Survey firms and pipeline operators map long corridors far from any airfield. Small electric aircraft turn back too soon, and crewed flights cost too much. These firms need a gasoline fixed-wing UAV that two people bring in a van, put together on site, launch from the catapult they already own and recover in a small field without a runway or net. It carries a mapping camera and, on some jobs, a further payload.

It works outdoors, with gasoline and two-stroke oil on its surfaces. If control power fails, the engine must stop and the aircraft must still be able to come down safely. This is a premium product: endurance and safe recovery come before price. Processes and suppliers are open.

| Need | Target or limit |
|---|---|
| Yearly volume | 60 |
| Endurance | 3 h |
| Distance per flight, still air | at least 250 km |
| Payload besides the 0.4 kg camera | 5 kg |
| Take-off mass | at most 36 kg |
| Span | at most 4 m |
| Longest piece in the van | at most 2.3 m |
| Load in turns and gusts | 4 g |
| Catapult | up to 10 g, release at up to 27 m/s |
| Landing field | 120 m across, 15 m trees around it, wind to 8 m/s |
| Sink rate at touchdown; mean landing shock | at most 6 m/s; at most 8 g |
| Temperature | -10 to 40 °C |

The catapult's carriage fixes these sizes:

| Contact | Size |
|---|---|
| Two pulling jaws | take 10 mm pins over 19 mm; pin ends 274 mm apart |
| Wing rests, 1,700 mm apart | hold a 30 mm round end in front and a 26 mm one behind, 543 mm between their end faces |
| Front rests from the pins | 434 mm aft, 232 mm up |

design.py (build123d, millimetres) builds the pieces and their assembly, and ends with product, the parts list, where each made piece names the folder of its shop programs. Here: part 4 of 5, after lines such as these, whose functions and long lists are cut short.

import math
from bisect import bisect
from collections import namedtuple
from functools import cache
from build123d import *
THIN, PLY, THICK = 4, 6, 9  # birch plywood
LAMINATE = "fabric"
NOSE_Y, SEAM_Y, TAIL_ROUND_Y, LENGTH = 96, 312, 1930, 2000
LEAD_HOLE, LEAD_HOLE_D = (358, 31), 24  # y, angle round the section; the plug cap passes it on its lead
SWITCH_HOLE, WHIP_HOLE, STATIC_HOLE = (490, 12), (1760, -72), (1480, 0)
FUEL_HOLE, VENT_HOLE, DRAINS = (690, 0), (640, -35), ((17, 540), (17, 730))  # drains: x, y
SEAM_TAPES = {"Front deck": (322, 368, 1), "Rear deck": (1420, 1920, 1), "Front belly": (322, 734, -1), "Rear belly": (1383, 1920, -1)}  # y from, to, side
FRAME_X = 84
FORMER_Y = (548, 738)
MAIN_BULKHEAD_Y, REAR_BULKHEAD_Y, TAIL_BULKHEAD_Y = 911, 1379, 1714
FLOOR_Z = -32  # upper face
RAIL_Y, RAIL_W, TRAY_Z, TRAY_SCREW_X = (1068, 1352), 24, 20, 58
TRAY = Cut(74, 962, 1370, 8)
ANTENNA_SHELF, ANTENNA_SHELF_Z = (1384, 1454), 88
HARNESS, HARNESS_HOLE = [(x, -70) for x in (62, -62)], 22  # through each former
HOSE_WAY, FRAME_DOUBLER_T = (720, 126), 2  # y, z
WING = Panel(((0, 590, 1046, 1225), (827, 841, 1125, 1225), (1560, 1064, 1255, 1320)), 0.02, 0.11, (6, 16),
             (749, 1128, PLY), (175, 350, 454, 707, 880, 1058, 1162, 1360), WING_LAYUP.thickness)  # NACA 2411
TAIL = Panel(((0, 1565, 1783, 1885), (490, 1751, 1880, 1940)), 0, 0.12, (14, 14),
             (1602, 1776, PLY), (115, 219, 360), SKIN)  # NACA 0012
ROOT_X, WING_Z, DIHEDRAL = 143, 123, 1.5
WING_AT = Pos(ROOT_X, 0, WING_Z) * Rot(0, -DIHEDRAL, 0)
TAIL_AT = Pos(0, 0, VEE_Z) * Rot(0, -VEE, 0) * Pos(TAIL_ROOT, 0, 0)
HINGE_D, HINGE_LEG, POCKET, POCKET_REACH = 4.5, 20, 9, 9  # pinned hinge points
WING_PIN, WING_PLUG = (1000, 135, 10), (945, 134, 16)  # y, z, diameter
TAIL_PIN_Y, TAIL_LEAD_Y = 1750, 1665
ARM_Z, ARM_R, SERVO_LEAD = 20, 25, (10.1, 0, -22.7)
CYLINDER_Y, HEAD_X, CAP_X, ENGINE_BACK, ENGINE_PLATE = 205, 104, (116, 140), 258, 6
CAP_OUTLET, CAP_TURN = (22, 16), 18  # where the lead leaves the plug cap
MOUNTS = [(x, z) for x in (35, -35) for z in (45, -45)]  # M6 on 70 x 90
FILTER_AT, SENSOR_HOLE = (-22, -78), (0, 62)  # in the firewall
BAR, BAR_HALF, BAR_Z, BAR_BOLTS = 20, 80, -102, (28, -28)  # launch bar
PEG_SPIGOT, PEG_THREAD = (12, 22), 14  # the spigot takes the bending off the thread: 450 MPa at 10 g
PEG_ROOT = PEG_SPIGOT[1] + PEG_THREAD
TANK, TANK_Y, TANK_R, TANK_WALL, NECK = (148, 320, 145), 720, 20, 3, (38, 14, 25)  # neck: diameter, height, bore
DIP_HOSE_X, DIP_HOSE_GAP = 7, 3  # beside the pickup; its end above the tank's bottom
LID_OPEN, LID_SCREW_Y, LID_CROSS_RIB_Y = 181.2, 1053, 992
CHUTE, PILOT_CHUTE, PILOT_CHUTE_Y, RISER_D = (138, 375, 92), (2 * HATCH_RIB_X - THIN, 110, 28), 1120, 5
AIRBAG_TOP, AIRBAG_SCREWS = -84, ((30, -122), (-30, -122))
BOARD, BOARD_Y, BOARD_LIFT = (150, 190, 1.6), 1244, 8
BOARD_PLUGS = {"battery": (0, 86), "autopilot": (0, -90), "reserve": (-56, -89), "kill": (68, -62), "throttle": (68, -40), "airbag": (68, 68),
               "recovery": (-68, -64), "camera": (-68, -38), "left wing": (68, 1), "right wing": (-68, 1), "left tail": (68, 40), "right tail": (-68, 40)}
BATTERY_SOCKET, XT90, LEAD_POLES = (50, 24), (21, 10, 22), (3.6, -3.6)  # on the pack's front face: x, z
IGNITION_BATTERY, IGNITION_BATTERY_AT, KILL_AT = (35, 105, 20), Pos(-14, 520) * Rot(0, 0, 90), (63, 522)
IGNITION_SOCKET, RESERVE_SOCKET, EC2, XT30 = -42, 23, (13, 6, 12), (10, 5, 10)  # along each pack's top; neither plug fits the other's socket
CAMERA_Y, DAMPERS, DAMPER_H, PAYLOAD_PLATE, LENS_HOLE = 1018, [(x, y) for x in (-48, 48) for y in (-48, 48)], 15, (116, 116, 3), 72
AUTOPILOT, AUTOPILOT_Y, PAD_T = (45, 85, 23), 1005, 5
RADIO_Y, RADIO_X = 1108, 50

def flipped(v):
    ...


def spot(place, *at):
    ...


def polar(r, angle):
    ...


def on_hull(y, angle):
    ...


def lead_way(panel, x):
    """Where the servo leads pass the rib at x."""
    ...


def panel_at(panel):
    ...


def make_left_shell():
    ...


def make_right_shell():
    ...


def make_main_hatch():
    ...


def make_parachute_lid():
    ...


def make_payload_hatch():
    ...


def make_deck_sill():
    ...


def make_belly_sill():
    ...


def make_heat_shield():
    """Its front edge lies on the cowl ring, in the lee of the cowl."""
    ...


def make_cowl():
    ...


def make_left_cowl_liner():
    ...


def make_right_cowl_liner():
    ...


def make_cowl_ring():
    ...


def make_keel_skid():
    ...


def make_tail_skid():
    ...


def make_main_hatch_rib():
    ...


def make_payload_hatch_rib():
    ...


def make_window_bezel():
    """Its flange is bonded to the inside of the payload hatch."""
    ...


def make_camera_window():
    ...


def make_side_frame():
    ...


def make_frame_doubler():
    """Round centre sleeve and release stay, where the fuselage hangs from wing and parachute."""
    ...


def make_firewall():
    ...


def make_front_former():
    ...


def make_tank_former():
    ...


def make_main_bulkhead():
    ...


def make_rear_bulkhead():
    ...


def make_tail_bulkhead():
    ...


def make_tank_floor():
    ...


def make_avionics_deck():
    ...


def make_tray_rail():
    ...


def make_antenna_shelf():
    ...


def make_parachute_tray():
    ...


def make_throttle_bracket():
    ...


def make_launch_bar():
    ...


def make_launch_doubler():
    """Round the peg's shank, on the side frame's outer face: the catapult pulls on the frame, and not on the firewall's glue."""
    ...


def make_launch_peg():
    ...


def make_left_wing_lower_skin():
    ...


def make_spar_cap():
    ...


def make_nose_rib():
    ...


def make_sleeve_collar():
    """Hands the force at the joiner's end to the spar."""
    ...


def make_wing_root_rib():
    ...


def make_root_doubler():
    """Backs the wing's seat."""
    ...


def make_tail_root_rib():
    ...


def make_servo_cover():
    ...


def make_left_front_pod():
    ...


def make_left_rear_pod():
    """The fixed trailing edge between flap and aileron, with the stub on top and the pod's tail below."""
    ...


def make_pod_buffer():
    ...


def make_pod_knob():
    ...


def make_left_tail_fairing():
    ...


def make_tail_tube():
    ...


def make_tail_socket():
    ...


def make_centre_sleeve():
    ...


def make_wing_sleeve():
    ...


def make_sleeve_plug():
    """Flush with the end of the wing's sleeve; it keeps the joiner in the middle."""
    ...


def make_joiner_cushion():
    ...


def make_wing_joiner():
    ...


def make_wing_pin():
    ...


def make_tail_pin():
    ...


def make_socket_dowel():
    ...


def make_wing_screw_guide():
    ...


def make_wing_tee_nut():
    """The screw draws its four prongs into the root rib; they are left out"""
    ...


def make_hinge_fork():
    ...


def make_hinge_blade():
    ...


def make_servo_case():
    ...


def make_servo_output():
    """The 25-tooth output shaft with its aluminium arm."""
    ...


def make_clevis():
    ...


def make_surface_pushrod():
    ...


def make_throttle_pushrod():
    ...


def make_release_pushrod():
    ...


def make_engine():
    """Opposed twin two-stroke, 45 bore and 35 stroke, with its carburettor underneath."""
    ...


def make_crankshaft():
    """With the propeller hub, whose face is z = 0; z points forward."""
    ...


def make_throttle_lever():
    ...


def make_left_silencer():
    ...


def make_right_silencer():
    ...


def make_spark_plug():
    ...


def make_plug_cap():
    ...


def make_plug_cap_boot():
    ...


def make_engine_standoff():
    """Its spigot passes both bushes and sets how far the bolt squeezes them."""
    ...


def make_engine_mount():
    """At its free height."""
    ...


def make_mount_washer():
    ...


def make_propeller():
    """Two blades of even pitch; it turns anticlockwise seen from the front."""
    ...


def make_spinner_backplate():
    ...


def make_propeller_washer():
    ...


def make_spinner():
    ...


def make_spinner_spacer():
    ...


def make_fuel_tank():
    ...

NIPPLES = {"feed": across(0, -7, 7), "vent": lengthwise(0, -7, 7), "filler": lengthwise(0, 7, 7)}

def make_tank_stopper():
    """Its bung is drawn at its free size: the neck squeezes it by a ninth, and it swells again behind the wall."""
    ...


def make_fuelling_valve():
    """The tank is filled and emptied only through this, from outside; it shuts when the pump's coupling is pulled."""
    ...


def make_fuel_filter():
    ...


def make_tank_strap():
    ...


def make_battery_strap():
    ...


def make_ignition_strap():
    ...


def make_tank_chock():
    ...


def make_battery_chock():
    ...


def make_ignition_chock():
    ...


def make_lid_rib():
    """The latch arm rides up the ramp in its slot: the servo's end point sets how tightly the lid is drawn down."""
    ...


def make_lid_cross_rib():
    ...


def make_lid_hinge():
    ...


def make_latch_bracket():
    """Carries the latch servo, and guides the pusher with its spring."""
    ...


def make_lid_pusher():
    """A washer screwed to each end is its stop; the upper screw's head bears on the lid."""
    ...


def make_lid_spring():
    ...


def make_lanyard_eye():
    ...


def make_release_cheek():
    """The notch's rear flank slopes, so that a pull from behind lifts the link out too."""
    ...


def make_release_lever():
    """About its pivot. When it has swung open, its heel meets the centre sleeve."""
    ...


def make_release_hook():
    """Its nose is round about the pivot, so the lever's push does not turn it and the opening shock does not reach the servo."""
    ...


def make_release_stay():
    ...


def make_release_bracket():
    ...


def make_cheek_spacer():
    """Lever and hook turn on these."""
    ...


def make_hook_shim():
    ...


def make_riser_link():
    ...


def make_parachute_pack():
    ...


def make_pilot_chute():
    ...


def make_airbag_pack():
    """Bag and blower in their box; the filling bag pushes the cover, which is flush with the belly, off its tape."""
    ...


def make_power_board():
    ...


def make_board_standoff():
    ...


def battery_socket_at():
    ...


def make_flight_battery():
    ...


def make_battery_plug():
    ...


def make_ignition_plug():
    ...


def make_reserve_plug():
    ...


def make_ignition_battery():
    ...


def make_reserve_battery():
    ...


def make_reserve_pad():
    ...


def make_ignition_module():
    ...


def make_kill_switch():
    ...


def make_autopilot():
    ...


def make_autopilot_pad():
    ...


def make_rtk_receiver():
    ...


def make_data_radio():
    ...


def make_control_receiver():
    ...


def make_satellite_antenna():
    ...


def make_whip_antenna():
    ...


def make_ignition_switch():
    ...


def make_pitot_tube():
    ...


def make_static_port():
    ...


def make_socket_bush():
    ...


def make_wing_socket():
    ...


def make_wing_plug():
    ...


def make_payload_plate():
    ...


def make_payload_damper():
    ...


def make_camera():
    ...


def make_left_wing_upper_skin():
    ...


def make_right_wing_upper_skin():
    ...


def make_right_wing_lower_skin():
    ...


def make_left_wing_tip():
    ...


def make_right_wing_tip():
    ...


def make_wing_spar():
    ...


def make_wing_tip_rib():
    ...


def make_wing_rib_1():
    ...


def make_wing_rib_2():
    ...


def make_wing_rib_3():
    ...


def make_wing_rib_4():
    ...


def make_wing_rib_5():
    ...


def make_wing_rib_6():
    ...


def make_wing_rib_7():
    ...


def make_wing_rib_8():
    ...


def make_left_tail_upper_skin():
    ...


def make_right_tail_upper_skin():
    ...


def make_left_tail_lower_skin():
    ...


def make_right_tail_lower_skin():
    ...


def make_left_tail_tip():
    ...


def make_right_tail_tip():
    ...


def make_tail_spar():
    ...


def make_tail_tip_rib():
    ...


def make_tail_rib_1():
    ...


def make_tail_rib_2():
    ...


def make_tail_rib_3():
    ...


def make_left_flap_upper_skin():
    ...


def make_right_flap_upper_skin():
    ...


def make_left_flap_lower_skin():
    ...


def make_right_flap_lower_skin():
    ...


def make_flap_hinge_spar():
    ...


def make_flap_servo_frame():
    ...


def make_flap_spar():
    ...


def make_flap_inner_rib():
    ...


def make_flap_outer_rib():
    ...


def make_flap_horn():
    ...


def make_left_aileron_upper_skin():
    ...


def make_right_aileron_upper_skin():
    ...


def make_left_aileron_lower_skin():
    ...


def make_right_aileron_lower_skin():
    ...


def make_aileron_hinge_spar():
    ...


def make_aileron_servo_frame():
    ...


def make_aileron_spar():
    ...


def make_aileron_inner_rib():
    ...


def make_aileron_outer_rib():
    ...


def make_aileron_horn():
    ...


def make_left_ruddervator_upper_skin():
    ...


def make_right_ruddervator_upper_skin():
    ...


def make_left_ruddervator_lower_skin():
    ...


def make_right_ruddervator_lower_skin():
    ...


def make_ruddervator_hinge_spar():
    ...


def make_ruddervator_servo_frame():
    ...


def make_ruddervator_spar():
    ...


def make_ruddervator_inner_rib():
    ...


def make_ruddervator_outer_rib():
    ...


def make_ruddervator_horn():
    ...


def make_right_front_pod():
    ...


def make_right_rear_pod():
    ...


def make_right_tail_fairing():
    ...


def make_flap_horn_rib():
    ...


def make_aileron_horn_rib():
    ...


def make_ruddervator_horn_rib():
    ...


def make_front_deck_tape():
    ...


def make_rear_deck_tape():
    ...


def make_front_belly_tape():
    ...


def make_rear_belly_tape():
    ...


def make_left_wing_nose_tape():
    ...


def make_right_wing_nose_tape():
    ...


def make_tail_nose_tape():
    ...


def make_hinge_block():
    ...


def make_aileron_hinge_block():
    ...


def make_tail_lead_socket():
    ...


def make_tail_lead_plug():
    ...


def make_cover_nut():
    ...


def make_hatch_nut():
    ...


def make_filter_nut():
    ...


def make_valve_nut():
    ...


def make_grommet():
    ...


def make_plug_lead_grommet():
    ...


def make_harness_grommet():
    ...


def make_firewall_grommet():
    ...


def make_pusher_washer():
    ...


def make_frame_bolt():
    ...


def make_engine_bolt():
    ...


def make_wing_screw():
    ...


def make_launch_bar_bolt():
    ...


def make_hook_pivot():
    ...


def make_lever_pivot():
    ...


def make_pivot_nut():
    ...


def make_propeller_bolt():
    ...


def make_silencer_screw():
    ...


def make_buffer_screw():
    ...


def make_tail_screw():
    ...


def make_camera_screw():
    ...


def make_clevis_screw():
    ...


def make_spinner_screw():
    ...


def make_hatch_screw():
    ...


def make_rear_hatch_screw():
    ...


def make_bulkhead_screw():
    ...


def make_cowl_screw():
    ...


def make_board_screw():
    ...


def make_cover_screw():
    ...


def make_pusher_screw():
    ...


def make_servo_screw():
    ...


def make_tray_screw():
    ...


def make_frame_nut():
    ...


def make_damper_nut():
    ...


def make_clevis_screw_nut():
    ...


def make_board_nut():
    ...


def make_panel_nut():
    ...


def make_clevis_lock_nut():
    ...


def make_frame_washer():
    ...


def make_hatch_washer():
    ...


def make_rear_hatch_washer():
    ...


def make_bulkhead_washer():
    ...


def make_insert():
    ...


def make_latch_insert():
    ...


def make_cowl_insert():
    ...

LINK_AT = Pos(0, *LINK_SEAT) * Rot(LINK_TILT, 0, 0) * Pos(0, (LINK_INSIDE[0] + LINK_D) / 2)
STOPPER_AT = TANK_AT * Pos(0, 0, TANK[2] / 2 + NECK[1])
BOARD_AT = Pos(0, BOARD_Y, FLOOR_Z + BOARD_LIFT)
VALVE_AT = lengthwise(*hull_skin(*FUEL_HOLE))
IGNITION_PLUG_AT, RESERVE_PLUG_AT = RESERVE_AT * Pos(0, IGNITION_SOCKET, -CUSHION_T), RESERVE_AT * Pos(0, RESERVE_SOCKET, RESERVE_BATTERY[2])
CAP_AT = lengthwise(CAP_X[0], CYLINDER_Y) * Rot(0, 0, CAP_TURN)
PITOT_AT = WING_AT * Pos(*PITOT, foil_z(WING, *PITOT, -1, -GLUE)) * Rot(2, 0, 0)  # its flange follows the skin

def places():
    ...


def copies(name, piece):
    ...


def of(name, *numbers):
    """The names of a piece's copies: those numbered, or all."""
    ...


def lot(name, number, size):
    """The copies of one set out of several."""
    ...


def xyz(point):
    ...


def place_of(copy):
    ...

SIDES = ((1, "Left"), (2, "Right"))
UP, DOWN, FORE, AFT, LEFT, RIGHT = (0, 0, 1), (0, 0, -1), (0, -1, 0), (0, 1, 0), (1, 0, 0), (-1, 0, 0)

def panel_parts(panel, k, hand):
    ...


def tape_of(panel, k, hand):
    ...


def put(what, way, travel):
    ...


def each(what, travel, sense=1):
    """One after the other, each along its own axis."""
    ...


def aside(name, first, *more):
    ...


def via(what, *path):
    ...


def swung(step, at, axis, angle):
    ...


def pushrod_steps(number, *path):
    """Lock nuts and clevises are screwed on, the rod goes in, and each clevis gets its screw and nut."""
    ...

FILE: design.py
def panel_steps(panel, k, hand):
    """The skeleton is slotted together, the skins are bonded on, then come surfaces and servos."""
    own, (upper, lower, cap), (main, root, end), ribs = panel_parts(panel, k, hand)
    level = Vector(LEFT if k == 1 else RIGHT)
    up, out = place_of(upper).z_dir, place_of(upper).x_dir * level.X
    before, order = [], [put(ribs, AFT, 20), *(put(f"{c.kind} hinge spar-{k}", AFT, 20) for c in own), put(root, -out, 20), put(end, out, 20),
                         *(put(f"{c.kind} servo frame-{k}", -up, 20) for c in own), *(put(lot("Cover nut", c.number, 4) + of("Hinge block", *c.hinges), up, 40) for c in own)]
    if panel is WING:
        order += [put(lot("Spar cap", k, 2), FORE, 20), put(f"Nose rib-{k}", FORE, 20), put(f"Sleeve collar-{k}", -out, 20),
                  put([f"Wing sleeve-{k}", f"Wing pin-{k}", f"Wing plug-{k}"], -level, 370), put(f"Joiner cushion-{k}", level, 20), put(f"Sleeve plug-{k}", level, 20),
                  put(lot("Wing tee nut", k, 2), out, 10)]
    else:
        order += [put([f"Tail tube-{k}", f"Tail pin-{k}", f"Tail lead plug-{k}"], -out, 130)]
    order += [put(lower, -up, 60), put(tape_of(panel, k, hand), up, 60), put(upper, up, 60), put(cap, out, 20)]
    if panel is WING:
        order += [put(f"{hand} front pod-1", Vector(FORE) - up * 0.5, 40), put(f"{hand} rear pod-1", AFT, 120),
                  *each(lot("Insert", k, 2) + [f"Pod buffer-{k}", f"Pod knob-{k}"] + lot("Buffer screw", k, 2), 35), *each(["Pitot tube-1"] * (k == 1), 20, -1)]
    for c in own:
        n, normal, back = c.number, place_of(c.skins[0]).z_dir, place_of(f"Hinge blade-{c.hinges[0]}").x_dir
        rod_group, *rod_steps = pushrod_steps(n, up * -10)
        before += [aside(c.name, c.skins[0], put(c.inside[0], -normal, 40), put(c.inside[1:3] + c.horn_ribs + c.blocks, -normal, 40),
                         put(c.skins[1], -normal, 50), put(c.inside[3], -normal, 50),
                         *(put([f"Hinge blade-{h}", f"Hinge fork-{h}"], -back, 25) for h in c.hinges)),
                   aside(c.name + " servo", f"Servo cover-{n}", put([f"Servo case-{n}", f"Servo output-{n}"], place_of(f"Servo cover-{n}").y_dir, 45),
                         *each(lot("Servo screw", n, 4), 11)), rod_group]
        order += [put("@" + c.name, place_of(f"Hinge fork-{c.hinges[0]}").x_dir, HINGE_LEG - 5), put(f"@{c.name} servo", -place_of(f"Servo cover-{n}").y_dir, 40),
                  *each(lot("Cover screw", n, 4), 14), *rod_steps]
    if panel is TAIL:  # the fairing rides on tube, pin and plug while it is bonded to the shell, so it sets in line with the socket
        order += [put(f"{hand} tail fairing-1", -out, 140), put(f"Socket bush-{2 * k}", -out, 60), put(f"Tail lead socket-{k}", -out, 60)]
    return [*before, aside(f"{hand.lower()} {'wing' if panel is WING else 'tail'}", main, *order)]


def assembly_order():
    """Screws and pegs in tapped metal get thread lock. The lid's, wing and tail screws, which come out in the field, have a nylon patch."""
    def servo(n, way):
        return [put([f"Servo case-{n}", f"Servo output-{n}"], way, 30), put(lot("Servo screw", n, 4), way, 11)]

    def wound(name):
        return {"put": of(name), "in_place": "wound"}

    notch = Vector(0, *polar(1, 75))  # the way in which the riser's link leaves the cheeks
    return [
        # the frame
        {"put": ["Side frame-1"]},
        put(["Tank floor-1", "Avionics deck-1", *of("Tray rail"), "Antenna shelf-1"], RIGHT, 20), put("Side frame-2", RIGHT, 20),
        put(of("Tank chock") + of("Ignition chock") + of("Battery chock"), UP, 20),
        put(["Front former-1", "Tank former-1", "Main bulkhead-1", "Rear bulkhead-1"], DOWN, 330), put("Firewall-1", FORE, 20), put("Tail bulkhead-1", AFT, 20),
        put("Launch bar-1", DOWN, 40), put(of("Frame washer", 3, 4), FORE, 10), put(of("Launch bar bolt"), FORE, 40), put(of("Frame nut", 7, 8), AFT, 15),
        put("Launch doubler-1", LEFT, 20), put("Launch doubler-2", RIGHT, 20),  # a waxed peg holds each in line with the bar until the epoxy has set
        put("Cowl ring-1", FORE, 30), put("Filter nut-1", AFT, 20),
        *each(of("Cowl insert"), 10), aside("throttle servo", "Throttle bracket-1", *servo(7, LEFT)),
        *(via(what, (0, 10, 0), (0, 0, 220)) for what in ("@throttle servo", "Ignition module-1")), put([*of("Harness grommet"), "Firewall grommet-1"], FORE, 15),
        aside("tail socket", "Tail socket-1", put(of("Socket dowel"), AFT, 15)), via("@tail socket", (0, -PLY - 1, 0), (0, 0, 150)),
        put(of("Frame bolt"), FORE, 50), put(of("Frame washer", 1, 2), AFT, 20), put(of("Frame nut", 5, 6), AFT, 20),
        # canopy release, lid latch and pusher, airbag
        aside("release lever", "Release lever-1", put("Cheek spacer-2", LEFT, 15), put("Riser link-1", (0, *polar(1, -12.5)), 90)),
        aside("release", "Release cheek-1", put("@release lever", notch, 50), *(put(copy, LEFT, 15) for copy in ("Cheek spacer-1", "Hook shim-1", "Release hook-1", "Hook shim-2")),
              put("Release cheek-2", -notch, 50), put(["Hook pivot-1", "Lever pivot-1"], LEFT, 30), put(of("Pivot nut"), RIGHT, 15)),
        put("@release", UP, 140), put(of("Frame doubler"), UP, 140), put(["Centre sleeve-1", "Release stay-1"], LEFT, 240),
        aside("release servo", "Release bracket-1", *servo(8, LEFT)), via("@release servo", (0, 60, 0), (0, 0, 160)), *pushrod_steps(8, (0, 20, 0)),
        aside("latch", "Latch bracket-1", put(of("Latch insert"), FORE, 10), put("Lid spring-1", UP, 60), put("Lid pusher-1", UP, 110),
              *each(of("Pusher washer") + of("Pusher screw"), 12), *servo(9, UP)),
        put("@latch", UP, 120), put("Airbag pack-1", DOWN, 70),
        *(via(of(name, *pair), (0, y, 0), (0, 0, z)) for name in ("Bulkhead washer", "Bulkhead screw") for pair, y, z in (((1, 2), -70, 120), ((3, 4), -15, -40), ((5, 6), 15, -40))),
        # engine
        *each(of("Engine mount"), 6), aside("engine", ["Engine-1", "Crankshaft-1", "Throttle lever-1"]), put(of("Engine standoff"), FORE, 35), put("@engine", FORE, 60),
        put(of("Engine bolt"), FORE, 95), *(via(of(name, k), (0, 12, 0), (0.4 * x, 0, 0), (0, 0, 2 * z)) for name in ("Mount washer", "Frame nut") for k, (x, z) in enumerate(MOUNTS, 1)),
        *pushrod_steps(7, (0, 0, -7), (0, -260, 0)), put(["Left silencer-1", "Right silencer-1"], DOWN, 20), put(of("Silencer screw"), DOWN, 50),
        # sills, shells and wing seats
        aside("deck sill", "Deck sill-1", *each(of("Hatch nut", 1, 2, 7, 8), 10)), put("@deck sill", UP, 40),
        aside("belly sill", "Belly sill-1", *each(of("Hatch nut", 3, 4, 5, 6), 10)), put("@belly sill", DOWN, 40),
        aside("left shell", "Left shell-1", put([f"{name} tape-1" for name in SEAM_TAPES], RIGHT, 20), *each(["Ignition switch-1", "Fuelling valve-1"], 18, -1),
              *each(["Whip antenna-1", *of("Panel nut"), "Valve nut-1"], 16)),
        *(put(copy, way, 80) for k, way in ((1, LEFT), (2, RIGHT)) for copy in (f"Root doubler-{k}", f"Socket bush-{2 * k - 1}", f"Wing socket-{k}")),
        put("@left shell", LEFT, 160), put("Right shell-1", RIGHT, 160), put(["Keel skid-1", "Tail skid-1", "Heat shield-1"], DOWN, 20),
        *each(of("Grommet") + of("Plug lead grommet") + of("Static port"), 14), *each(of("Launch peg"), 50),
        *each(of("Wing screw guide"), 60),
        # equipment, through the hatches
        swung(via("Fuel tank-1", (0, 0, 0.5), (0, *polar(105, 178)), (0, 0, 240)), (0, TANK_Y + TANK[1] / 2 - TANK_R, FLOOR_Z + TANK_R), RIGHT, 2),
        wound("Tank strap"), put("Tank stopper-1", UP, 80),
        put(["Flight battery-1", "Ignition battery-1", "Kill switch-1"], UP, 220),
        aside("reserve", "Reserve battery-1", put("Reserve pad-1", DOWN, 10)), put("@reserve", UP, 220), wound("Battery strap"), wound("Ignition strap"),
        via("Battery plug-1", (0, -12, 0), (0, 0, 40), (0, 45, 0), (0, 0, 120)), put(["Ignition plug-1", "Reserve plug-1"], UP, 200),
        via("Satellite antenna-1", (0, 0, 2), (0, -90, 0), (0, 0, 80)),
        put(of("Board standoff"), UP, 220), *(via(lot("Board nut", k, 3), (0, 0, -15), (x, -12, 0), (0, 0, -115)) for k, x in ((1, 25), (2, -25))),
        put("Power board-1", UP, 220), put(of("Board screw"), UP, 220),
        aside("payload", "Camera-1", put("Payload plate-1", UP, 20), put(of("Camera screw") + of("Payload damper"), UP, 20), put(lot("Damper nut", 1, 4), DOWN, 20)),
        put("@payload", DOWN, 130), via(lot("Damper nut", 2, 4), (0, 0, 16), (0, 40, 0), (0, 0, 220)),
        put(["Autopilot pad-1", "RTK receiver-1", "Data radio-1", "Control receiver-1"], UP, 220), put("Autopilot-1", UP, 220),
        swung(via("Parachute tray-1", (0, *polar(400, 25))), (0, TRAY.y0, TRAY_Z), LEFT, 25), put(of("Tray screw"), UP, 180),
        # cowl and propeller
        via("Fuel filter-1", (0, -48, 0), (-FILTER_AT[0], 0, 0), (0, 0, -80)),
        aside("cowl", "Cowl-1", *(via(f"{hand} cowl liner-1", (x, 0, 0), (0, 200, 0)) for hand, x in (("Left", -25), ("Right", 25)))),
        put("@cowl", FORE, 270), *each(of("Cowl screw") + of("Spark plug"), 25), *(put([f"Plug cap-{k}", f"Plug cap boot-{k}"], way, 30) for k, way in ((1, LEFT), (2, RIGHT))),
        *each(["Spinner backplate-1", "Propeller-1", "Propeller washer-1"], 50), put(of("Propeller bolt"), FORE, 50),
        put("Spinner spacer-1", FORE, 20), put("Spinner-1", FORE, 90), put("Spinner screw-1", FORE, 70),
        # wings and tail
        *(step for k, hand in SIDES for panel in (WING, TAIL) for step in panel_steps(panel, k, hand)),
        put("Wing joiner-1", LEFT, 650), put("@left wing", LEFT, 370), put("@right wing", RIGHT, 370),
        *(via(screw, place_of(screw).z_dir * 80, (0, 0, 80)) for screw in of("Wing screw")),
        *(put(f"@{hand.lower()} tail", place_of(f"Tail tube-{k}").z_dir, 140) for k, hand in SIDES), *each(of("Tail screw"), 25),
        # parachute and hatches
        put("Parachute pack-1", UP, 160),
        aside("payload hatch", "Payload hatch-1", put([*of("Payload hatch rib"), "Window bezel-1"], UP, 20), put("Camera window-1", UP, 20)), put("@payload hatch", DOWN, 30),
        aside("lid", "Parachute lid-1", put("Lid cross rib-1", DOWN, 20), put(of("Lid rib"), DOWN, 30), *each(of("Lanyard eye"), 10), put("Pilot chute-1", DOWN, 30)),
        {**put("@lid", UP, 60), "aside": {"Servo output-9": [12, 0, 0]}},  # the latch arm is turned out of the way
        put("Lid hinge-1", UP, 10),
        aside("main hatch", "Main hatch-1", put(of("Main hatch rib"), DOWN, 20)),
        put("@main hatch", UP, 60),
        *each(of("Hatch washer") + of("Hatch screw") + of("Rear hatch washer") + of("Rear hatch screw"), 15),
    ]


def lead(d, colour, *points, on="airframe", start_on=None, stuff="rubber"):
    """The second point and the last but one only give the way in which the lead leaves its end."""
    start, aim, *middle, back, end = (Vector(p) for p in points)
    points = [start, *middle, end]
    legs = [b - a for a, b in zip(points, points[1:])]
    bodies = [start_on or on] + [on] * len(legs)
    ways = [way.normalized() for way in (aim - start, *(a / a.length ** 2 + b / b.length ** 2 for a, b in zip(legs, legs[1:])), end - back)]
    return {"d": d, "finish": f"{colour} {stuff}", "through": [[body, xyz(p), [round(v, 3) for v in way]] for body, p, way in zip(bodies, points, ways)]}


def cables():
    def socket(name, x=0, y=0):
        return [spot(BOARD_AT * Pos(x, y), *BOARD_PLUGS[name], BOARD[2] + z) for z in (0, 10)]

    def into(servo):
        return spot(servo * Pos(6, 0, 0), *SERVO_LEAD), spot(servo, *SERVO_LEAD)

    def ribs(panel, count, aft, up=0):
        return [spot(panel_at(panel), x, *lead_way(panel, x)) + Vector(0, aft, up) for x in panel.ribs[:count]]

    def wall(hole):
        return [spot(on_hull(*hole), 0, 0, z) for z in (-8, 3)]

    def formers(side, out=0, up=0):
        """Forward through the grommets on the left (0) or the right."""
        return [(HARNESS[side][0] + out, y, HARNESS[side][1] + up) for y in (MAIN_BULKHEAD_Y, *FORMER_Y[::-1])]

    def terminal(y):
        return [spot(on_hull(*SWITCH_HOLE), 0, 0, z) + Vector(0, y, 0) for z in (-18, -34)]

    def nipple(name):
        return [spot(STOPPER_AT * NIPPLES[name], 0, 0, z) for z in (26, 50)]

    def ignition_plug(x):
        return [spot(IGNITION_PLUG_AT, x, 0, EC2[2] + z) for z in (0, 10)]

    def tail(*stations):
        return [spot(TAIL_AT, x, TAIL_LEAD_Y, 0) for x in stations]

    servos, plug, antenna = places()["Servo case"], Vector(ROOT_X + 14, *WING_PLUG[:2]), sum(ANTENNA_SHELF) / 2
    pilot_back, deck, kill = AUTOPILOT_Y + AUTOPILOT[1] / 2, FLOOR_Z + 8, Pos(*KILL_AT, FLOOR_Z)
    eyes, pack_top = places()["Lanyard eye"], TRAY_Z + THIN + CHUTE[2]
    chute_front, chute_back = (PILOT_CHUTE_Y + s * PILOT_CHUTE[1] / 2 for s in (-1, 1))
    # Each servo's lead has a plug in line, close behind the servo, which is left out
    sided = [
        (5, "black", *socket("left wing"), (73, 1228, -4), (84, 1204, -7), (100, 1150, -8), (102, 1030, 5), (101, 975, 60), (97, 950, 112), (115, *WING_PLUG[:2]), (ROOT_X - 18, *WING_PLUG[:2])),
        (3, "orange", plug + Vector(0, 3, 0), plug + Vector(30, 3, 1), *ribs(WING, 2, 3), *into(servos[0])),
        (3, "orange", plug + Vector(0, -2, 2), plug + Vector(30, -2, 3), *ribs(WING, 6, -1.5, 2), *into(servos[1])),
        (3, "orange", *socket("left tail"), (60, 1298, 1), (50, 1340, -2), (46, REAR_BULKHEAD_Y, -6), (44, 1500, 0), (36, 1620, 22), *tail(-85, -55, -30, -18)),
        (3, "orange", *tail(14, 40), *ribs(TAIL, 1, 0), *into(servos[2])),
        (3, "clear", *(spot(on_hull(*STATIC_HOLE), 0, 0, z) for z in (-12, -30)), (76, 1466, 0), (58, 1420, 3), (54, REAR_BULKHEAD_Y, 5), (38, 1300, 10), (16, 1150, 9), (12, 1085, -6),
         (12, pilot_back + 10, -16), (12, pilot_back, -16)),  # static air
        (4, "dark grey", (35, 334, 10), (48, 336, 13), (84, 359, 52), *wall(LEAD_HOLE), (133, 342, 60), (129, 295, 30), *(spot(CAP_AT, CAP_OUTLET[0] + x, 0, CAP_OUTLET[1]) for x in (14, 0))),
    ]
    return [lead(d, colour, *(side(Vector(p)) for p in points)) for d, colour, *points in sided for side in (Vector, flipped)] + [
        *(lead(4, colour, *socket("battery", x), (x, 1346, -3), (x, 1362, -22), (x, 1359, -46), (x + 8, 1325, -68), (x + 62, 1130, -72), *formers(0, x, -4),
               (x + 58, 410, -68), (x + 52, 380, -38), (x + 50, 380, 2), *(spot(battery_socket_at(), x, 0, XT90[2] + z) for z in (10, 0)))
          for colour, x in zip(("red", "black"), LEAD_POLES)),
        lead(4, "red", *socket("reserve"), (-46, 1140, 1), (-29, 1090, -8), (-30, 975, -18), (-38, 942, -32), (-55, 930, -58), *formers(1, 0, 4),
             (-66, 508, -62), (-68, 489, -34), (-64, 492, 8), (-50, 506, 32), *(spot(RESERVE_PLUG_AT, 0, 0, XT30[2] + z) for z in (10, 0))),
        lead(5, "black", *socket("autopilot"), (0, 1137, 0), (0, 1095, -10), (0, pilot_back + 12, -19), (0, pilot_back, -19)),
        lead(3, "orange", *socket("throttle"), (58, 1192, 1), (30, 1140, -2), (27, 1090, -12), (28, 975, -18), (34, 942, -32), (51, 930, -58), *formers(0, -4, 2),
             (36, 470, -58), (-12, 405, -42), (-16, 350, -36), (-16.7, 331, -45), *into(servos[6])),
        lead(3, "orange", *socket("kill"), (59, 1170, 1), (38, 1135, -4), (33, 1090, -12), (34, 975, -18), (41, 942, -32), (59, 930, -58), *formers(0, 4, 2),
             *(spot(kill, 5, y, z) for y, z in ((-20, -25), (-35, -10), (-30, 5), (-20, 5)))),
        lead(3, "orange", *socket("recovery", 0, -7), (-69, 1160, 3), (-70, 1100, 6), (-66, 990, 6), (-64, 952, 26), (-62, 944, 90), (-53, 937, 108), *into(servos[7])),
        lead(3, "orange", *socket("recovery", 0, 7), (-54, 1180, 8), (0, 1150, 14), (66, 1095, 9), (77, 1030, 9), (78, 1003, 30), (74, 995, 80), (67, 991, 101), *into(servos[8])),
        lead(3, "red", *socket("camera"), (-74, 1194, -3), (-78, 1150, -6), (-76, 1112, -20), (-75, 1100, -42), (-60, 1086, -70), (-34, CAMERA_Y + 47, -75), (-34, CAMERA_Y + 37, -75)),
        lead(3, "red", *socket("airbag"), (72, 1298, 4), (77, 1230, 8), (78, 1150, -4), (76, 1112, -20), (75, 1096, -42), (70, 1050, -62), *formers(0, 0, 5)[:1],
             (54, 886, -64), (36, 872, AIRBAG_TOP + 10), (36, 872, AIRBAG_TOP)),
        # pitot air, by way of the left root plug
        lead(3, "clear", plug + Vector(0, -2, -2), plug + Vector(30, -2, -1), *ribs(WING, 2, -1.5, -2), spot(WING_AT, WING.ribs[2], 961, 10), spot(PITOT_AT, -20, -8, 24),
             spot(PITOT_AT, 0, 0, 13), spot(PITOT_AT, 0, 0, 8)),
        lead(3, "clear", *((x, WING_PLUG[0] - 5, WING_PLUG[1]) for x in (ROOT_X - 18, 115)), (97, 943, 110), (100, 966, 54), (98, 1004, 4), (84, 1022, -12), (50, 1026, -23),
             *((AUTOPILOT[0] / 2 + x, 1026, -23) for x in (10, 0))),
        *(lead(2.5, "black", (a, pilot_back, -20), (a, pilot_back + 8, -20), (b, end - 8, deck - 2), (b, end, deck - 2))
          for a, b, end in ((17, 37, RADIO_Y - 25), (-17, -37, RADIO_Y - 25), (8, 8, RADIO_Y - 20))),
        lead(2.5, "black", (46, RADIO_Y + 25, deck), (46, 1138, deck), (44, 1147, -12), (28, 1180, 8), (22, 1320, 8), (18, REAR_BULKHEAD_Y, 4), (4, antenna - 4, 36), (0, antenna, 70), (0, antenna, ANTENNA_SHELF_Z)),
        lead(2.5, "black", (-46, RADIO_Y + 25, deck), (-46, 1138, deck), (-42, 1147, -12), (-28, 1180, 8), (-22, 1320, 8), (-16, REAR_BULKHEAD_Y, -8), (46, 1640, -20), (50, TAIL_BULKHEAD_Y, -20),
             *(spot(on_hull(*WHIP_HOLE), 0, 0, z) for z in (-18, -9))),
        # ignition: battery to switch, switch to kill switch, on to the module, back to the battery; Hall sensor
        lead(3, "red", *ignition_plug(3), (42, 510, 20), (70, 495, 28), *terminal(2)[::-1]),
        lead(3, "red", *terminal(-2), (76, 485, 23), (59, 501, 2), *(spot(kill, -5, -10, z) for z in (20, 10))),
        lead(3, "red", *(spot(kill, -6, y, 5) for y in (-20, -30)), (68, 478, -18), (75, 450, -12), (75, 400, -10), (62, 350, -10), (45, 338, -10), (35, 338, -10)),
        lead(3, "black", *ignition_plug(-3), (18, 502, 16), (-20, 482, 8), (-62, 478, 2), (-75, 455, 0), (-75, 400, -6), (-62, 350, -10), (-45, 338, -10), (-35, 338, -10)),
        lead(3, "black", (0, 134, 28), (0, 134, 32), (0, 156, 48), (0, 252, 61), *((SENSOR_HOLE[0], y, SENSOR_HOLE[1]) for y in (296, 308, 316, 322)), (0, 334, 58), (0, 340, 44), (0, 340, 40), (0, 340, 22.5)),
        # fuel hoses: pickup, the filler's dip hose, tank to filter, filter to carburettor, filler, vent and overflow. Their spring clips and the pickup's weight are left out
        lead(6, "yellow", spot(STOPPER_AT, 0, 0, -12), spot(STOPPER_AT, 0, 0, -50), (0, 760, -5), (0, 850, -24)),
        lead(6, "yellow", *(spot(STOPPER_AT, DIP_HOSE_X, 0, z) for z in (-12, -50)), *((DIP_HOSE_X, TANK_Y, FLOOR_Z + TANK_WALL + DIP_HOSE_GAP + z) for z in (20, 0))),
        lead(6, "yellow", *nipple("feed"), (-18, 570, 122), (-26, 450, 78), (-32, 398, 30), (-32, 386, -44), *((FILTER_AT[0], SEAM_Y + y, FILTER_AT[1]) for y in (48, 26))),
        lead(6, "yellow", *((FILTER_AT[0], SEAM_Y - y, FILTER_AT[1]) for y in (15, 25)), (-10, CYLINDER_Y + 38, -66), (-10, CYLINDER_Y + 28, -66)),
        lead(6, "yellow", *nipple("filler"), (FRAME_X, HOSE_WAY[0] + 5, HOSE_WAY[1]), (110, 708, 92), *(spot(VALVE_AT, 0, y, -19) for y in (40, 20))),
        lead(5, "yellow", *nipple("vent"), (FRAME_X, HOSE_WAY[0] - 8, HOSE_WAY[1]), (102, 690, 104), (100, 650, 30), (97, 640, -52),
             *wall(VENT_HOLE), *(spot(on_hull(*VENT_HOLE), 0, 0, z) for z in (15, 25))),
        # the parachute's riser, a 5 mm polyethylene cord of 25 kN; its spliced eye, hitched to the link, is left out
        lead(RISER_D, "white", spot(LINK_AT, 15, 18, 0), spot(LINK_AT, 20, 28, -2), (24, 930, 160), (22, 970, 140), (10, 1005, 128),
             (0, 1020, pack_top + 8), (0, 1030, pack_top), start_on="release lever", stuff="fabric"),
        # the lid's lanyard; the 25 N break cord from its middle to the foot of the pilot chute's lines; the bridle from there to the bag, 3 m, mostly stowed in it
        lead(3, "white", *(spot(eyes[0], 0, 0, z) for z in (21, 30)), *((x, LID_SCREW_Y, pack_top + 3) for x in (36, 0, -36)), *(spot(eyes[1], 0, 0, z) for z in (30, 21)), on="parachute lid", stuff="fabric"),
        lead(1, "red", *((0, y, pack_top + z) for y, z in ((LID_SCREW_Y, 3), (LID_SCREW_Y + 3, 4), (chute_front - 3, 6), (chute_front, 6))), on="parachute lid", stuff="fabric"),
        lead(3, "white", *((x, chute_back + y, pack_top + z) for x, y, z in ((36, 0, 6), (36, 10, 6), (36, 140, 2), (24, 152, 2), (12, 140, 2), (12, 24, 2), (0, 12, 2), (-12, 24, 2),
                                                                         (-12, 140, 2), (-24, 152, 2), (-36, 140, 2), (-36, 30, 4), (-36, 20, 0))), start_on="parachute lid", stuff="fabric"),
    ]


def made(name, material, finish, **more):
    return name, {"folder": name.lower().replace(" ", "_"), "material": material, "finish": finish, **more}


def bought(name, what, material=None, finish=None, grams=None, threads=None, **more):
    facts = {"bought": what, "material": material, "finish": finish, "grams": grams, "threads": threads, **more}
    return name, {key: value for key, value in facts.items() if value}


def thread(male, d, pitch, start, end):
    start, end = ([0, 0, p] if isinstance(p, (int, float)) else list(p) for p in (start, end))
    return {"male": male, "d": d, "pitch": pitch, "from": start, "to": end}


GREY = "#d6d9de paint"
ENGINE = "gasoline two-stroke opposed twin aero engine, 111 cc, 7.5 kW at 7000 rpm, 11 N m, with carburettor and Hall speed sensor"
SERVO = "hobby servo standard 65 g, digital, coreless motor, steel gears 300:1, potentiometer, 7.4 V, 3.2 N m, with 25 mm arm"
HINGE = "pinned hinge point, 4.5 mm, nylon with steel pin"
PLUG_CAP = "shielded spark plug cap for CM-6"
HEAT_MAT = "self-adhesive heat shield mat, aluminium foil on glass fibre, 1 mm, 550 C"
GLASS_TAPE = "woven glass tape, laid in epoxy, 25 x "

if __name__ == "__main__":
    assembly = Compound(children=[
        *copies("Left shell", make_left_shell()),  # Left shell
        *copies("Right shell", make_right_shell()),  # Right shell
        *copies("Main hatch", make_main_hatch()),  # Main hatch
        *copies("Parachute lid", make_parachute_lid()),  # Parachute lid
        *copies("Payload hatch", make_payload_hatch()),  # Payload hatch
        *copies("Deck sill", make_deck_sill()),  # Deck sill
        *copies("Belly sill", make_belly_sill()),  # Belly sill
        *copies("Cowl", make_cowl()),  # Cowl
        *copies("Cowl ring", make_cowl_ring()),  # Cowl ring
        *copies("Side frame", make_side_frame()),  # Side frame
        *copies("Front former", make_front_former()),  # Front former
        *copies("Tank former", make_tank_former()),  # Tank former
        *copies("Main bulkhead", make_main_bulkhead()),  # Main bulkhead
        *copies("Rear bulkhead", make_rear_bulkhead()),  # Rear bulkhead
        *copies("Tail bulkhead", make_tail_bulkhead()),  # Tail bulkhead
        *copies("Tank floor", make_tank_floor()),  # Tank floor
        *copies("Avionics deck", make_avionics_deck()),  # Avionics deck
        *copies("Tray rail", make_tray_rail()),  # Tray rail
        *copies("Frame doubler", make_frame_doubler()),  # Frame doubler
        *copies("Antenna shelf", make_antenna_shelf()),  # Antenna shelf
        *copies("Parachute tray", make_parachute_tray()),  # Parachute tray
        *copies("Throttle bracket", make_throttle_bracket()),  # Throttle bracket
        *copies("Main hatch rib", make_main_hatch_rib()),  # Main hatch rib
        *copies("Root doubler", make_root_doubler()),  # Root doubler
        *copies("Sleeve plug", make_sleeve_plug()),  # Sleeve plug
        *copies("Joiner cushion", make_joiner_cushion()),  # Joiner cushion
        *copies("Firewall", make_firewall()),  # Firewall
        *copies("Keel skid", make_keel_skid()),  # Keel skid
        *copies("Tail skid", make_tail_skid()),  # Tail skid
        *copies("Launch bar", make_launch_bar()),  # Launch bar
        *copies("Launch doubler", make_launch_doubler()),  # Launch doubler
        *copies("Launch peg", make_launch_peg()),  # Launch peg
        *copies("Centre sleeve", make_centre_sleeve()),  # Centre sleeve
        *copies("Tail socket", make_tail_socket()),  # Tail socket
        *copies("Left wing upper skin", make_left_wing_upper_skin()),  # Left wing upper skin
        *copies("Right wing upper skin", make_right_wing_upper_skin()),  # Right wing upper skin
        *copies("Left wing lower skin", make_left_wing_lower_skin()),  # Left wing lower skin
        *copies("Right wing lower skin", make_right_wing_lower_skin()),  # Right wing lower skin
        *copies("Left wing tip", make_left_wing_tip()),  # Left wing tip
        *copies("Right wing tip", make_right_wing_tip()),  # Right wing tip
        *copies("Wing spar", make_wing_spar()),  # Wing spar
        *copies("Wing root rib", make_wing_root_rib()),  # Wing root rib
        *copies("Wing tip rib", make_wing_tip_rib()),  # Wing tip rib
        *copies("Wing rib 1", make_wing_rib_1()),  # Wing rib 1
        *copies("Wing rib 2", make_wing_rib_2()),  # Wing rib 2
        *copies("Wing rib 3", make_wing_rib_3()),  # Wing rib 3
        *copies("Wing rib 4", make_wing_rib_4()),  # Wing rib 4
        *copies("Wing rib 5", make_wing_rib_5()),  # Wing rib 5
        *copies("Wing rib 6", make_wing_rib_6()),  # Wing rib 6
        *copies("Wing rib 7", make_wing_rib_7()),  # Wing rib 7
        *copies("Wing rib 8", make_wing_rib_8()),  # Wing rib 8
        *copies("Left tail upper skin", make_left_tail_upper_skin()),  # Left tail upper skin
        *copies("Right tail upper skin", make_right_tail_upper_skin()),  # Right tail upper skin
        *copies("Left tail lower skin", make_left_tail_lower_skin()),  # Left tail lower skin
        *copies("Right tail lower skin", make_right_tail_lower_skin()),  # Right tail lower skin
        *copies("Left tail tip", make_left_tail_tip()),  # Left tail tip
        *copies("Right tail tip", make_right_tail_tip()),  # Right tail tip
        *copies("Tail spar", make_tail_spar()),  # Tail spar
        *copies("Tail root rib", make_tail_root_rib()),  # Tail root rib
        *copies("Tail tip rib", make_tail_tip_rib()),  # Tail tip rib
        *copies("Tail rib 1", make_tail_rib_1()),  # Tail rib 1
        *copies("Tail rib 2", make_tail_rib_2()),  # Tail rib 2
        *copies("Tail rib 3", make_tail_rib_3()),  # Tail rib 3
        *copies("Left flap upper skin", make_left_flap_upper_skin()),  # Left flap upper skin
        *copies("Right flap upper skin", make_right_flap_upper_skin()),  # Right flap upper skin
        *copies("Left flap lower skin", make_left_flap_lower_skin()),  # Left flap lower skin
        *copies("Right flap lower skin", make_right_flap_lower_skin()),  # Right flap lower skin
        *copies("Flap hinge spar", make_flap_hinge_spar()),  # Flap hinge spar
        *copies("Flap servo frame", make_flap_servo_frame()),  # Flap servo frame
        *copies("Flap spar", make_flap_spar()),  # Flap spar
        *copies("Flap inner rib", make_flap_inner_rib()),  # Flap inner rib
        *copies("Flap outer rib", make_flap_outer_rib()),  # Flap outer rib
        *copies("Flap horn", make_flap_horn()),  # Flap horn
        *copies("Left aileron upper skin", make_left_aileron_upper_skin()),  # Left aileron upper skin
        *copies("Right aileron upper skin", make_right_aileron_upper_skin()),  # Right aileron upper skin
        *copies("Left aileron lower skin", make_left_aileron_lower_skin()),  # Left aileron lower skin
        *copies("Right aileron lower skin", make_right_aileron_lower_skin()),  # Right aileron lower skin
        *copies("Aileron hinge spar", make_aileron_hinge_spar()),  # Aileron hinge spar
        *copies("Aileron servo frame", make_aileron_servo_frame()),  # Aileron servo frame
        *copies("Aileron spar", make_aileron_spar()),  # Aileron spar
        *copies("Aileron inner rib", make_aileron_inner_rib()),  # Aileron inner rib
        *copies("Aileron outer rib", make_aileron_outer_rib()),  # Aileron outer rib
        *copies("Aileron horn", make_aileron_horn()),  # Aileron horn
        *copies("Left ruddervator upper skin", make_left_ruddervator_upper_skin()),  # Left ruddervator upper skin
        *copies("Right ruddervator upper skin", make_right_ruddervator_upper_skin()),  # Right ruddervator upper skin
        *copies("Left ruddervator lower skin", make_left_ruddervator_lower_skin()),  # Left ruddervator lower skin
        *copies("Right ruddervator lower skin", make_right_ruddervator_lower_skin()),  # Right ruddervator lower skin
        *copies("Ruddervator hinge spar", make_ruddervator_hinge_spar()),  # Ruddervator hinge spar
        *copies("Ruddervator servo frame", make_ruddervator_servo_frame()),  # Ruddervator servo frame
        *copies("Ruddervator spar", make_ruddervator_spar()),  # Ruddervator spar
        *copies("Ruddervator inner rib", make_ruddervator_inner_rib()),  # Ruddervator inner rib
        *copies("Ruddervator outer rib", make_ruddervator_outer_rib()),  # Ruddervator outer rib
        *copies("Ruddervator horn", make_ruddervator_horn()),  # Ruddervator horn
        *copies("Left front pod", make_left_front_pod()),  # Left front pod
        *copies("Right front pod", make_right_front_pod()),  # Right front pod
        *copies("Left rear pod", make_left_rear_pod()),  # Left rear pod
        *copies("Right rear pod", make_right_rear_pod()),  # Right rear pod
        *copies("Left tail fairing", make_left_tail_fairing()),  # Left tail fairing
        *copies("Right tail fairing", make_right_tail_fairing()),  # Right tail fairing
        *copies("Servo cover", make_servo_cover()),  # Servo cover
        *copies("Wing sleeve", make_wing_sleeve()),  # Wing sleeve
        *copies("Tail tube", make_tail_tube()),  # Tail tube
        *copies("Pod buffer", make_pod_buffer()),  # Pod buffer
        *copies("Pod knob", make_pod_knob()),  # Pod knob
        *copies("Engine standoff", make_engine_standoff()),  # Engine standoff
        *copies("Spinner backplate", make_spinner_backplate()),  # Spinner backplate
        *copies("Propeller washer", make_propeller_washer()),  # Propeller washer
        *copies("Spinner", make_spinner()),  # Spinner
        *copies("Spinner spacer", make_spinner_spacer()),  # Spinner spacer
        *copies("Fuel tank", make_fuel_tank()),  # Fuel tank
        *copies("Latch bracket", make_latch_bracket()),  # Latch bracket
        *copies("Lid pusher", make_lid_pusher()),  # Lid pusher
        *copies("Lid spring", make_lid_spring()),  # Lid spring
        *copies("Release cheek", make_release_cheek()),  # Release cheek
        *copies("Release hook", make_release_hook()),  # Release hook
        *copies("Tank chock", make_tank_chock()),  # Tank chock
        *copies("Battery chock", make_battery_chock()),  # Battery chock
        *copies("Ignition chock", make_ignition_chock()),  # Ignition chock
        *copies("Power board", make_power_board()),  # Power board
        *copies("Autopilot pad", make_autopilot_pad()),  # Autopilot pad
        *copies("Reserve pad", make_reserve_pad()),  # Reserve pad
        *copies("Payload plate", make_payload_plate()),  # Payload plate
        *copies("Lid rib", make_lid_rib()),  # Lid rib
        *copies("Lid cross rib", make_lid_cross_rib()),  # Lid cross rib
        *copies("Payload hatch rib", make_payload_hatch_rib()),  # Payload hatch rib
        *copies("Sleeve collar", make_sleeve_collar()),  # Sleeve collar
        *copies("Nose rib", make_nose_rib()),  # Nose rib
        *copies("Release lever", make_release_lever()),  # Release lever
        *copies("Release stay", make_release_stay()),  # Release stay
        *copies("Release bracket", make_release_bracket()),  # Release bracket
        *copies("Wing screw guide", make_wing_screw_guide()),  # Wing screw guide
        *copies("Window bezel", make_window_bezel()),  # Window bezel
        *copies("Hinge block", make_hinge_block()),  # Hinge block
        *copies("Aileron hinge block", make_aileron_hinge_block()),  # Aileron hinge block
        *copies("Flap horn rib", make_flap_horn_rib()),  # Flap horn rib
        *copies("Aileron horn rib", make_aileron_horn_rib()),  # Aileron horn rib
        *copies("Ruddervator horn rib", make_ruddervator_horn_rib()),  # Ruddervator horn rib
        *copies("Engine", make_engine()),  # Engine
        *copies("Crankshaft", make_crankshaft()),  # Crankshaft
        *copies("Throttle lever", make_throttle_lever()),  # Throttle lever
        *copies("Left silencer", make_left_silencer()),  # Left silencer
        *copies("Right silencer", make_right_silencer()),  # Right silencer
        *copies("Spark plug", make_spark_plug()),  # Spark plug
        *copies("Plug cap", make_plug_cap()),  # Plug cap
        *copies("Plug cap boot", make_plug_cap_boot()),  # Plug cap boot
        *copies("Engine mount", make_engine_mount()),  # Engine mount
        *copies("Mount washer", make_mount_washer()),  # Mount washer
        *copies("Propeller", make_propeller()),  # Propeller
        *copies("Servo case", make_servo_case()),  # Servo case
        *copies("Servo output", make_servo_output()),  # Servo output
        *copies("Clevis", make_clevis()),  # Clevis
        *copies("Surface pushrod", make_surface_pushrod()),  # Surface pushrod
        *copies("Throttle pushrod", make_throttle_pushrod()),  # Throttle pushrod
        *copies("Release pushrod", make_release_pushrod()),  # Release pushrod
        *copies("Hinge fork", make_hinge_fork()),  # Hinge fork
        *copies("Hinge blade", make_hinge_blade()),  # Hinge blade
        *copies("Wing joiner", make_wing_joiner()),  # Wing joiner
        *copies("Wing pin", make_wing_pin()),  # Wing pin
        *copies("Spar cap", make_spar_cap()),  # Spar cap
        *copies("Tail pin", make_tail_pin()),  # Tail pin
        *copies("Socket dowel", make_socket_dowel()),  # Socket dowel
        *copies("Left wing nose tape", make_left_wing_nose_tape()),  # Left wing nose tape
        *copies("Right wing nose tape", make_right_wing_nose_tape()),  # Right wing nose tape
        *copies("Tail nose tape", make_tail_nose_tape()),  # Tail nose tape

        *copies("Front deck tape", make_front_deck_tape()),  # Front deck tape
        *copies("Rear deck tape", make_rear_deck_tape()),  # Rear deck tape
        *copies("Front belly tape", make_front_belly_tape()),  # Front belly tape
        *copies("Rear belly tape", make_rear_belly_tape()),  # Rear belly tape
        *copies("Heat shield", make_heat_shield()),  # Heat shield
        *copies("Left cowl liner", make_left_cowl_liner()),  # Left cowl liner
        *copies("Right cowl liner", make_right_cowl_liner()),  # Right cowl liner
        *copies("Wing socket", make_wing_socket()),  # Wing socket
        *copies("Wing plug", make_wing_plug()),  # Wing plug
        *copies("Tail lead socket", make_tail_lead_socket()),  # Tail lead socket
        *copies("Tail lead plug", make_tail_lead_plug()),  # Tail lead plug
        *copies("Socket bush", make_socket_bush()),  # Socket bush
        *copies("Cover nut", make_cover_nut()),  # Cover nut
        *copies("Wing tee nut", make_wing_tee_nut()),  # Wing tee nut
        *copies("Hatch nut", make_hatch_nut()),  # Hatch nut
        *copies("Pitot tube", make_pitot_tube()),  # Pitot tube
        *copies("Static port", make_static_port()),  # Static port
        *copies("Tank stopper", make_tank_stopper()),  # Tank stopper
        *copies("Fuel filter", make_fuel_filter()),  # Fuel filter
        *copies("Filter nut", make_filter_nut()),  # Filter nut
        *copies("Fuelling valve", make_fuelling_valve()),  # Fuelling valve
        *copies("Valve nut", make_valve_nut()),  # Valve nut
        *copies("Tank strap", make_tank_strap()),  # Tank strap
        *copies("Battery strap", make_battery_strap()),  # Battery strap
        *copies("Ignition strap", make_ignition_strap()),  # Ignition strap
        *copies("Grommet", make_grommet()),  # Grommet
        *copies("Plug lead grommet", make_plug_lead_grommet()),  # Plug lead grommet
        *copies("Harness grommet", make_harness_grommet()),  # Harness grommet
        *copies("Firewall grommet", make_firewall_grommet()),  # Firewall grommet
        *copies("Lid hinge", make_lid_hinge()),  # Lid hinge
        *copies("Lanyard eye", make_lanyard_eye()),  # Lanyard eye
        *copies("Pusher washer", make_pusher_washer()),  # Pusher washer
        *copies("Cheek spacer", make_cheek_spacer()),  # Cheek spacer
        *copies("Hook shim", make_hook_shim()),  # Hook shim
        *copies("Riser link", make_riser_link()),  # Riser link
        *copies("Parachute pack", make_parachute_pack()),  # Parachute pack
        *copies("Pilot chute", make_pilot_chute()),  # Pilot chute
        *copies("Airbag pack", make_airbag_pack()),  # Airbag pack
        *copies("Flight battery", make_flight_battery()),  # Flight battery
        *copies("Battery plug", make_battery_plug()),  # Battery plug
        *copies("Ignition battery", make_ignition_battery()),  # Ignition battery
        *copies("Ignition plug", make_ignition_plug()),  # Ignition plug
        *copies("Reserve battery", make_reserve_battery()),  # Reserve battery
        *copies("Reserve plug", make_reserve_plug()),  # Reserve plug
        *copies("Ignition module", make_ignition_module()),  # Ignition module
        *copies("Kill switch", make_kill_switch()),  # Kill switch
        *copies("Ignition switch", make_ignition_switch()),  # Ignition switch
        *copies("Autopilot", make_autopilot()),  # Autopilot
        *copies("RTK receiver", make_rtk_receiver()),  # RTK receiver
        *copies("Data radio", make_data_radio()),  # Data radio
        *copies("Control receiver", make_control_receiver()),  # Control receiver
        *copies("Satellite antenna", make_satellite_antenna()),  # Satellite antenna
        *copies("Whip antenna", make_whip_antenna()),  # Whip antenna
        *copies("Camera", make_camera()),  # Camera
        *copies("Camera window", make_camera_window()),  # Camera window
        *copies("Payload damper", make_payload_damper()),  # Payload damper
        *copies("Board standoff", make_board_standoff()),  # Board standoff
        *copies("Frame bolt", make_frame_bolt()),  # Frame bolt
        *copies("Engine bolt", make_engine_bolt()),  # Engine bolt
        *copies("Wing screw", make_wing_screw()),  # Wing screw
        *copies("Launch bar bolt", make_launch_bar_bolt()),  # Launch bar bolt
        *copies("Hook pivot", make_hook_pivot()),  # Hook pivot
        *copies("Lever pivot", make_lever_pivot()),  # Lever pivot
        *copies("Pivot nut", make_pivot_nut()),  # Pivot nut
        *copies("Propeller bolt", make_propeller_bolt()),  # Propeller bolt
        *copies("Silencer screw", make_silencer_screw()),  # Silencer screw
        *copies("Buffer screw", make_buffer_screw()),  # Buffer screw
        *copies("Tail screw", make_tail_screw()),  # Tail screw
        *copies("Camera screw", make_camera_screw()),  # Camera screw
        *copies("Clevis screw", make_clevis_screw()),  # Clevis screw
        *copies("Spinner screw", make_spinner_screw()),  # Spinner screw
        *copies("Hatch screw", make_hatch_screw()),  # Hatch screw
        *copies("Rear hatch screw", make_rear_hatch_screw()),  # Rear hatch screw
        *copies("Bulkhead screw", make_bulkhead_screw()),  # Bulkhead screw
        *copies("Cowl screw", make_cowl_screw()),  # Cowl screw
        *copies("Board screw", make_board_screw()),  # Board screw
        *copies("Cover screw", make_cover_screw()),  # Cover screw
        *copies("Pusher screw", make_pusher_screw()),  # Pusher screw
        *copies("Servo screw", make_servo_screw()),  # Servo screw
        *copies("Tray screw", make_tray_screw()),  # Tray screw
        *copies("Frame nut", make_frame_nut()),  # Frame nut
        *copies("Damper nut", make_damper_nut()),  # Damper nut
        *copies("Clevis screw nut", make_clevis_screw_nut()),  # Clevis screw nut
        *copies("Board nut", make_board_nut()),  # Board nut
        *copies("Panel nut", make_panel_nut()),  # Panel nut
        *copies("Clevis lock nut", make_clevis_lock_nut()),  # Clevis lock nut
        *copies("Frame washer", make_frame_washer()),  # Frame washer
        *copies("Hatch washer", make_hatch_washer()),  # Hatch washer
        *copies("Rear hatch washer", make_rear_hatch_washer()),  # Rear hatch washer
        *copies("Bulkhead washer", make_bulkhead_washer()),  # Bulkhead washer
        *copies("Insert", make_insert()),  # Insert
        *copies("Latch insert", make_latch_insert()),  # Latch insert
        *copies("Cowl insert", make_cowl_insert()),  # Cowl insert
    ])

    product = {
        "name": "Gasoline fixed-wing UAV (unmanned aircraft)",
        "yearly": 60,
        "pieces": dict([
            made("Left shell", LAMINATE, GREY),
            made("Right shell", LAMINATE, GREY),
            made("Main hatch", LAMINATE, GREY),
            made("Parachute lid", LAMINATE, GREY),
            made("Payload hatch", LAMINATE, GREY),
            made("Deck sill", LAMINATE, GREY),
            made("Belly sill", LAMINATE, GREY),
            made("Cowl", LAMINATE, GREY, inside="black paint"),
            made("Cowl ring", "PA12", "black plastic"),
            made("Side frame", "plywood", "plywood"),
            made("Front former", "plywood", "plywood"),
            made("Tank former", "plywood", "plywood"),
            made("Main bulkhead", "plywood", "plywood"),
            made("Rear bulkhead", "plywood", "plywood"),
            made("Tail bulkhead", "plywood", "plywood"),
            made("Tank floor", "plywood", "plywood"),
            made("Avionics deck", "plywood", "plywood"),
            made("Tray rail", "plywood", "plywood"),
            made("Frame doubler", "aluminium 7075-T6", "aluminium"),
            made("Antenna shelf", "plywood", "plywood"),
            made("Parachute tray", "plywood", "plywood"),
            made("Throttle bracket", "plywood", "plywood"),
            made("Main hatch rib", "plywood", "plywood"),
            made("Root doubler", "plywood", "plywood"),
            made("Sleeve plug", "plywood", "plywood"),
            made("Joiner cushion", "foam", "black foam"),
            made("Firewall", "plywood", "black paint"),
            made("Keel skid", "plywood", GREY),
            made("Tail skid", "plywood", GREY),
            made("Launch bar", "aluminium 7075-T6", "aluminium", threads=[thread(False, 8, 1.25, (s * (BAR_HALF - PEG_SPIGOT[1] - 1), 0, 0), (s * (BAR_HALF - PEG_ROOT - 2), 0, 0)) for s in (1, -1)]),
            made("Launch doubler", "aluminium 7075-T6", "aluminium"),
            made("Launch peg", "alloy steel 42CrMo4", "zinc steel", threads=[thread(True, 8, 1.25, -PEG_SPIGOT[1] - 3, -PEG_ROOT)]),
            made("Centre sleeve", "aluminium 6061-T6", "aluminium"),
            made("Tail socket", "aluminium 7075-T6", "aluminium"),
            made("Left wing upper skin", LAMINATE, GREY),
            made("Right wing upper skin", LAMINATE, GREY),
            made("Left wing lower skin", LAMINATE, GREY),
            made("Right wing lower skin", LAMINATE, GREY),
            made("Left wing tip", "PA12", GREY),
            made("Right wing tip", "PA12", GREY),
            made("Wing spar", "plywood", "plywood"),
            made("Wing root rib", "plywood", "plywood"),
            made("Wing tip rib", "plywood", "plywood"),
            made("Wing rib 1", "plywood", "plywood"),
            made("Wing rib 2", "plywood", "plywood"),
            made("Wing rib 3", "plywood", "plywood"),
            made("Wing rib 4", "plywood", "plywood"),
            made("Wing rib 5", "plywood", "plywood"),
            made("Wing rib 6", "plywood", "plywood"),
            made("Wing rib 7", "plywood", "plywood"),
            made("Wing rib 8", "plywood", "plywood"),
            made("Left tail upper skin", LAMINATE, GREY),
            made("Right tail upper skin", LAMINATE, GREY),
            made("Left tail lower skin", LAMINATE, GREY),
            made("Right tail lower skin", LAMINATE, GREY),
            made("Left tail tip", "PA12", GREY),
            made("Right tail tip", "PA12", GREY),
            made("Tail spar", "plywood", "plywood"),
            made("Tail root rib", "plywood", "plywood"),
            made("Tail tip rib", "plywood", "plywood"),
            made("Tail rib 1", "plywood", "plywood"),
            made("Tail rib 2", "plywood", "plywood"),
            made("Tail rib 3", "plywood", "plywood"),
            made("Left flap upper skin", LAMINATE, GREY),
            made("Right flap upper skin", LAMINATE, GREY),
            made("Left flap lower skin", LAMINATE, GREY),
            made("Right flap lower skin", LAMINATE, GREY),
            made("Flap hinge spar", "plywood", "plywood"),
            made("Flap servo frame", "plywood", "plywood"),
            made("Flap spar", "plywood", "plywood"),
            made("Flap inner rib", "plywood", "plywood"),
            made("Flap outer rib", "plywood", "plywood"),
            made("Flap horn", "aluminium 6061-T6", "aluminium"),
            made("Left aileron upper skin", LAMINATE, GREY),
            made("Right aileron upper skin", LAMINATE, GREY),
            made("Left aileron lower skin", LAMINATE, GREY),
            made("Right aileron lower skin", LAMINATE, GREY),
            made("Aileron hinge spar", "plywood", "plywood"),
            made("Aileron servo frame", "plywood", "plywood"),
            made("Aileron spar", "plywood", "plywood"),
            made("Aileron inner rib", "plywood", "plywood"),
            made("Aileron outer rib", "plywood", "plywood"),
            made("Aileron horn", "aluminium 6061-T6", "aluminium"),
            made("Left ruddervator upper skin", LAMINATE, GREY),
            made("Right ruddervator upper skin", LAMINATE, GREY),
            made("Left ruddervator lower skin", LAMINATE, GREY),
            made("Right ruddervator lower skin", LAMINATE, GREY),
            made("Ruddervator hinge spar", "plywood", "plywood"),
            made("Ruddervator servo frame", "plywood", "plywood"),
            made("Ruddervator spar", "plywood", "plywood"),
            made("Ruddervator inner rib", "plywood", "plywood"),
            made("Ruddervator outer rib", "plywood", "plywood"),
            made("Ruddervator horn", "aluminium 6061-T6", "aluminium"),
            made("Left front pod", "PA12", GREY),
            made("Right front pod", "PA12", GREY),
            made("Left rear pod", "PA12", GREY),
            made("Right rear pod", "PA12", GREY),
            made("Left tail fairing", "PA12", GREY),
            made("Right tail fairing", "PA12", GREY),
            made("Servo cover", "PA12", GREY),
            made("Wing sleeve", "aluminium 6061-T6", "aluminium"),
            made("Tail tube", "aluminium 7075-T6", "aluminium"),
            made("Pod buffer", "acetal (POM)", "black plastic"),
            made("Pod knob", "acetal (POM)", "black plastic"),
            made("Engine standoff", "aluminium 6061-T6", "aluminium"),
            made("Spinner backplate", "aluminium 6061-T6", "black paint"),
            made("Propeller washer", "aluminium 7075-T6", "aluminium"),
            made("Spinner", "aluminium 5052-H32", "black paint"),
            made("Spinner spacer", "aluminium 6061-T6", "aluminium"),
            made("Fuel tank", "HDPE", "white plastic"),
            made("Latch bracket", "PA12", "white plastic"),
            made("Lid pusher", "aluminium 7075-T6", "aluminium"),
            made("Lid spring", "stainless steel 304", "stainless steel"),
            made("Release cheek", "aluminium 7075-T6", "aluminium"),
            made("Release hook", "alloy steel 42CrMo4", "zinc steel"),
            made("Tank chock", "plywood", "plywood"),
            made("Battery chock", "plywood", "plywood"),
            made("Ignition chock", "plywood", "plywood"),
            made("Power board", "FR4", "green plastic"),
            made("Autopilot pad", "foam", "black foam"),
            made("Reserve pad", "foam", "black foam"),
            made("Payload plate", "aluminium 6061-T6", "aluminium"),
            made("Lid rib", "plywood", "plywood"),
            made("Lid cross rib", "plywood", "plywood"),
            made("Payload hatch rib", "plywood", "plywood"),
            made("Sleeve collar", "plywood", "plywood"),
            made("Nose rib", "plywood", "plywood"),
            made("Release lever", "alloy steel 42CrMo4", "zinc steel"),
            made("Release stay", "aluminium 7075-T6", "aluminium"),
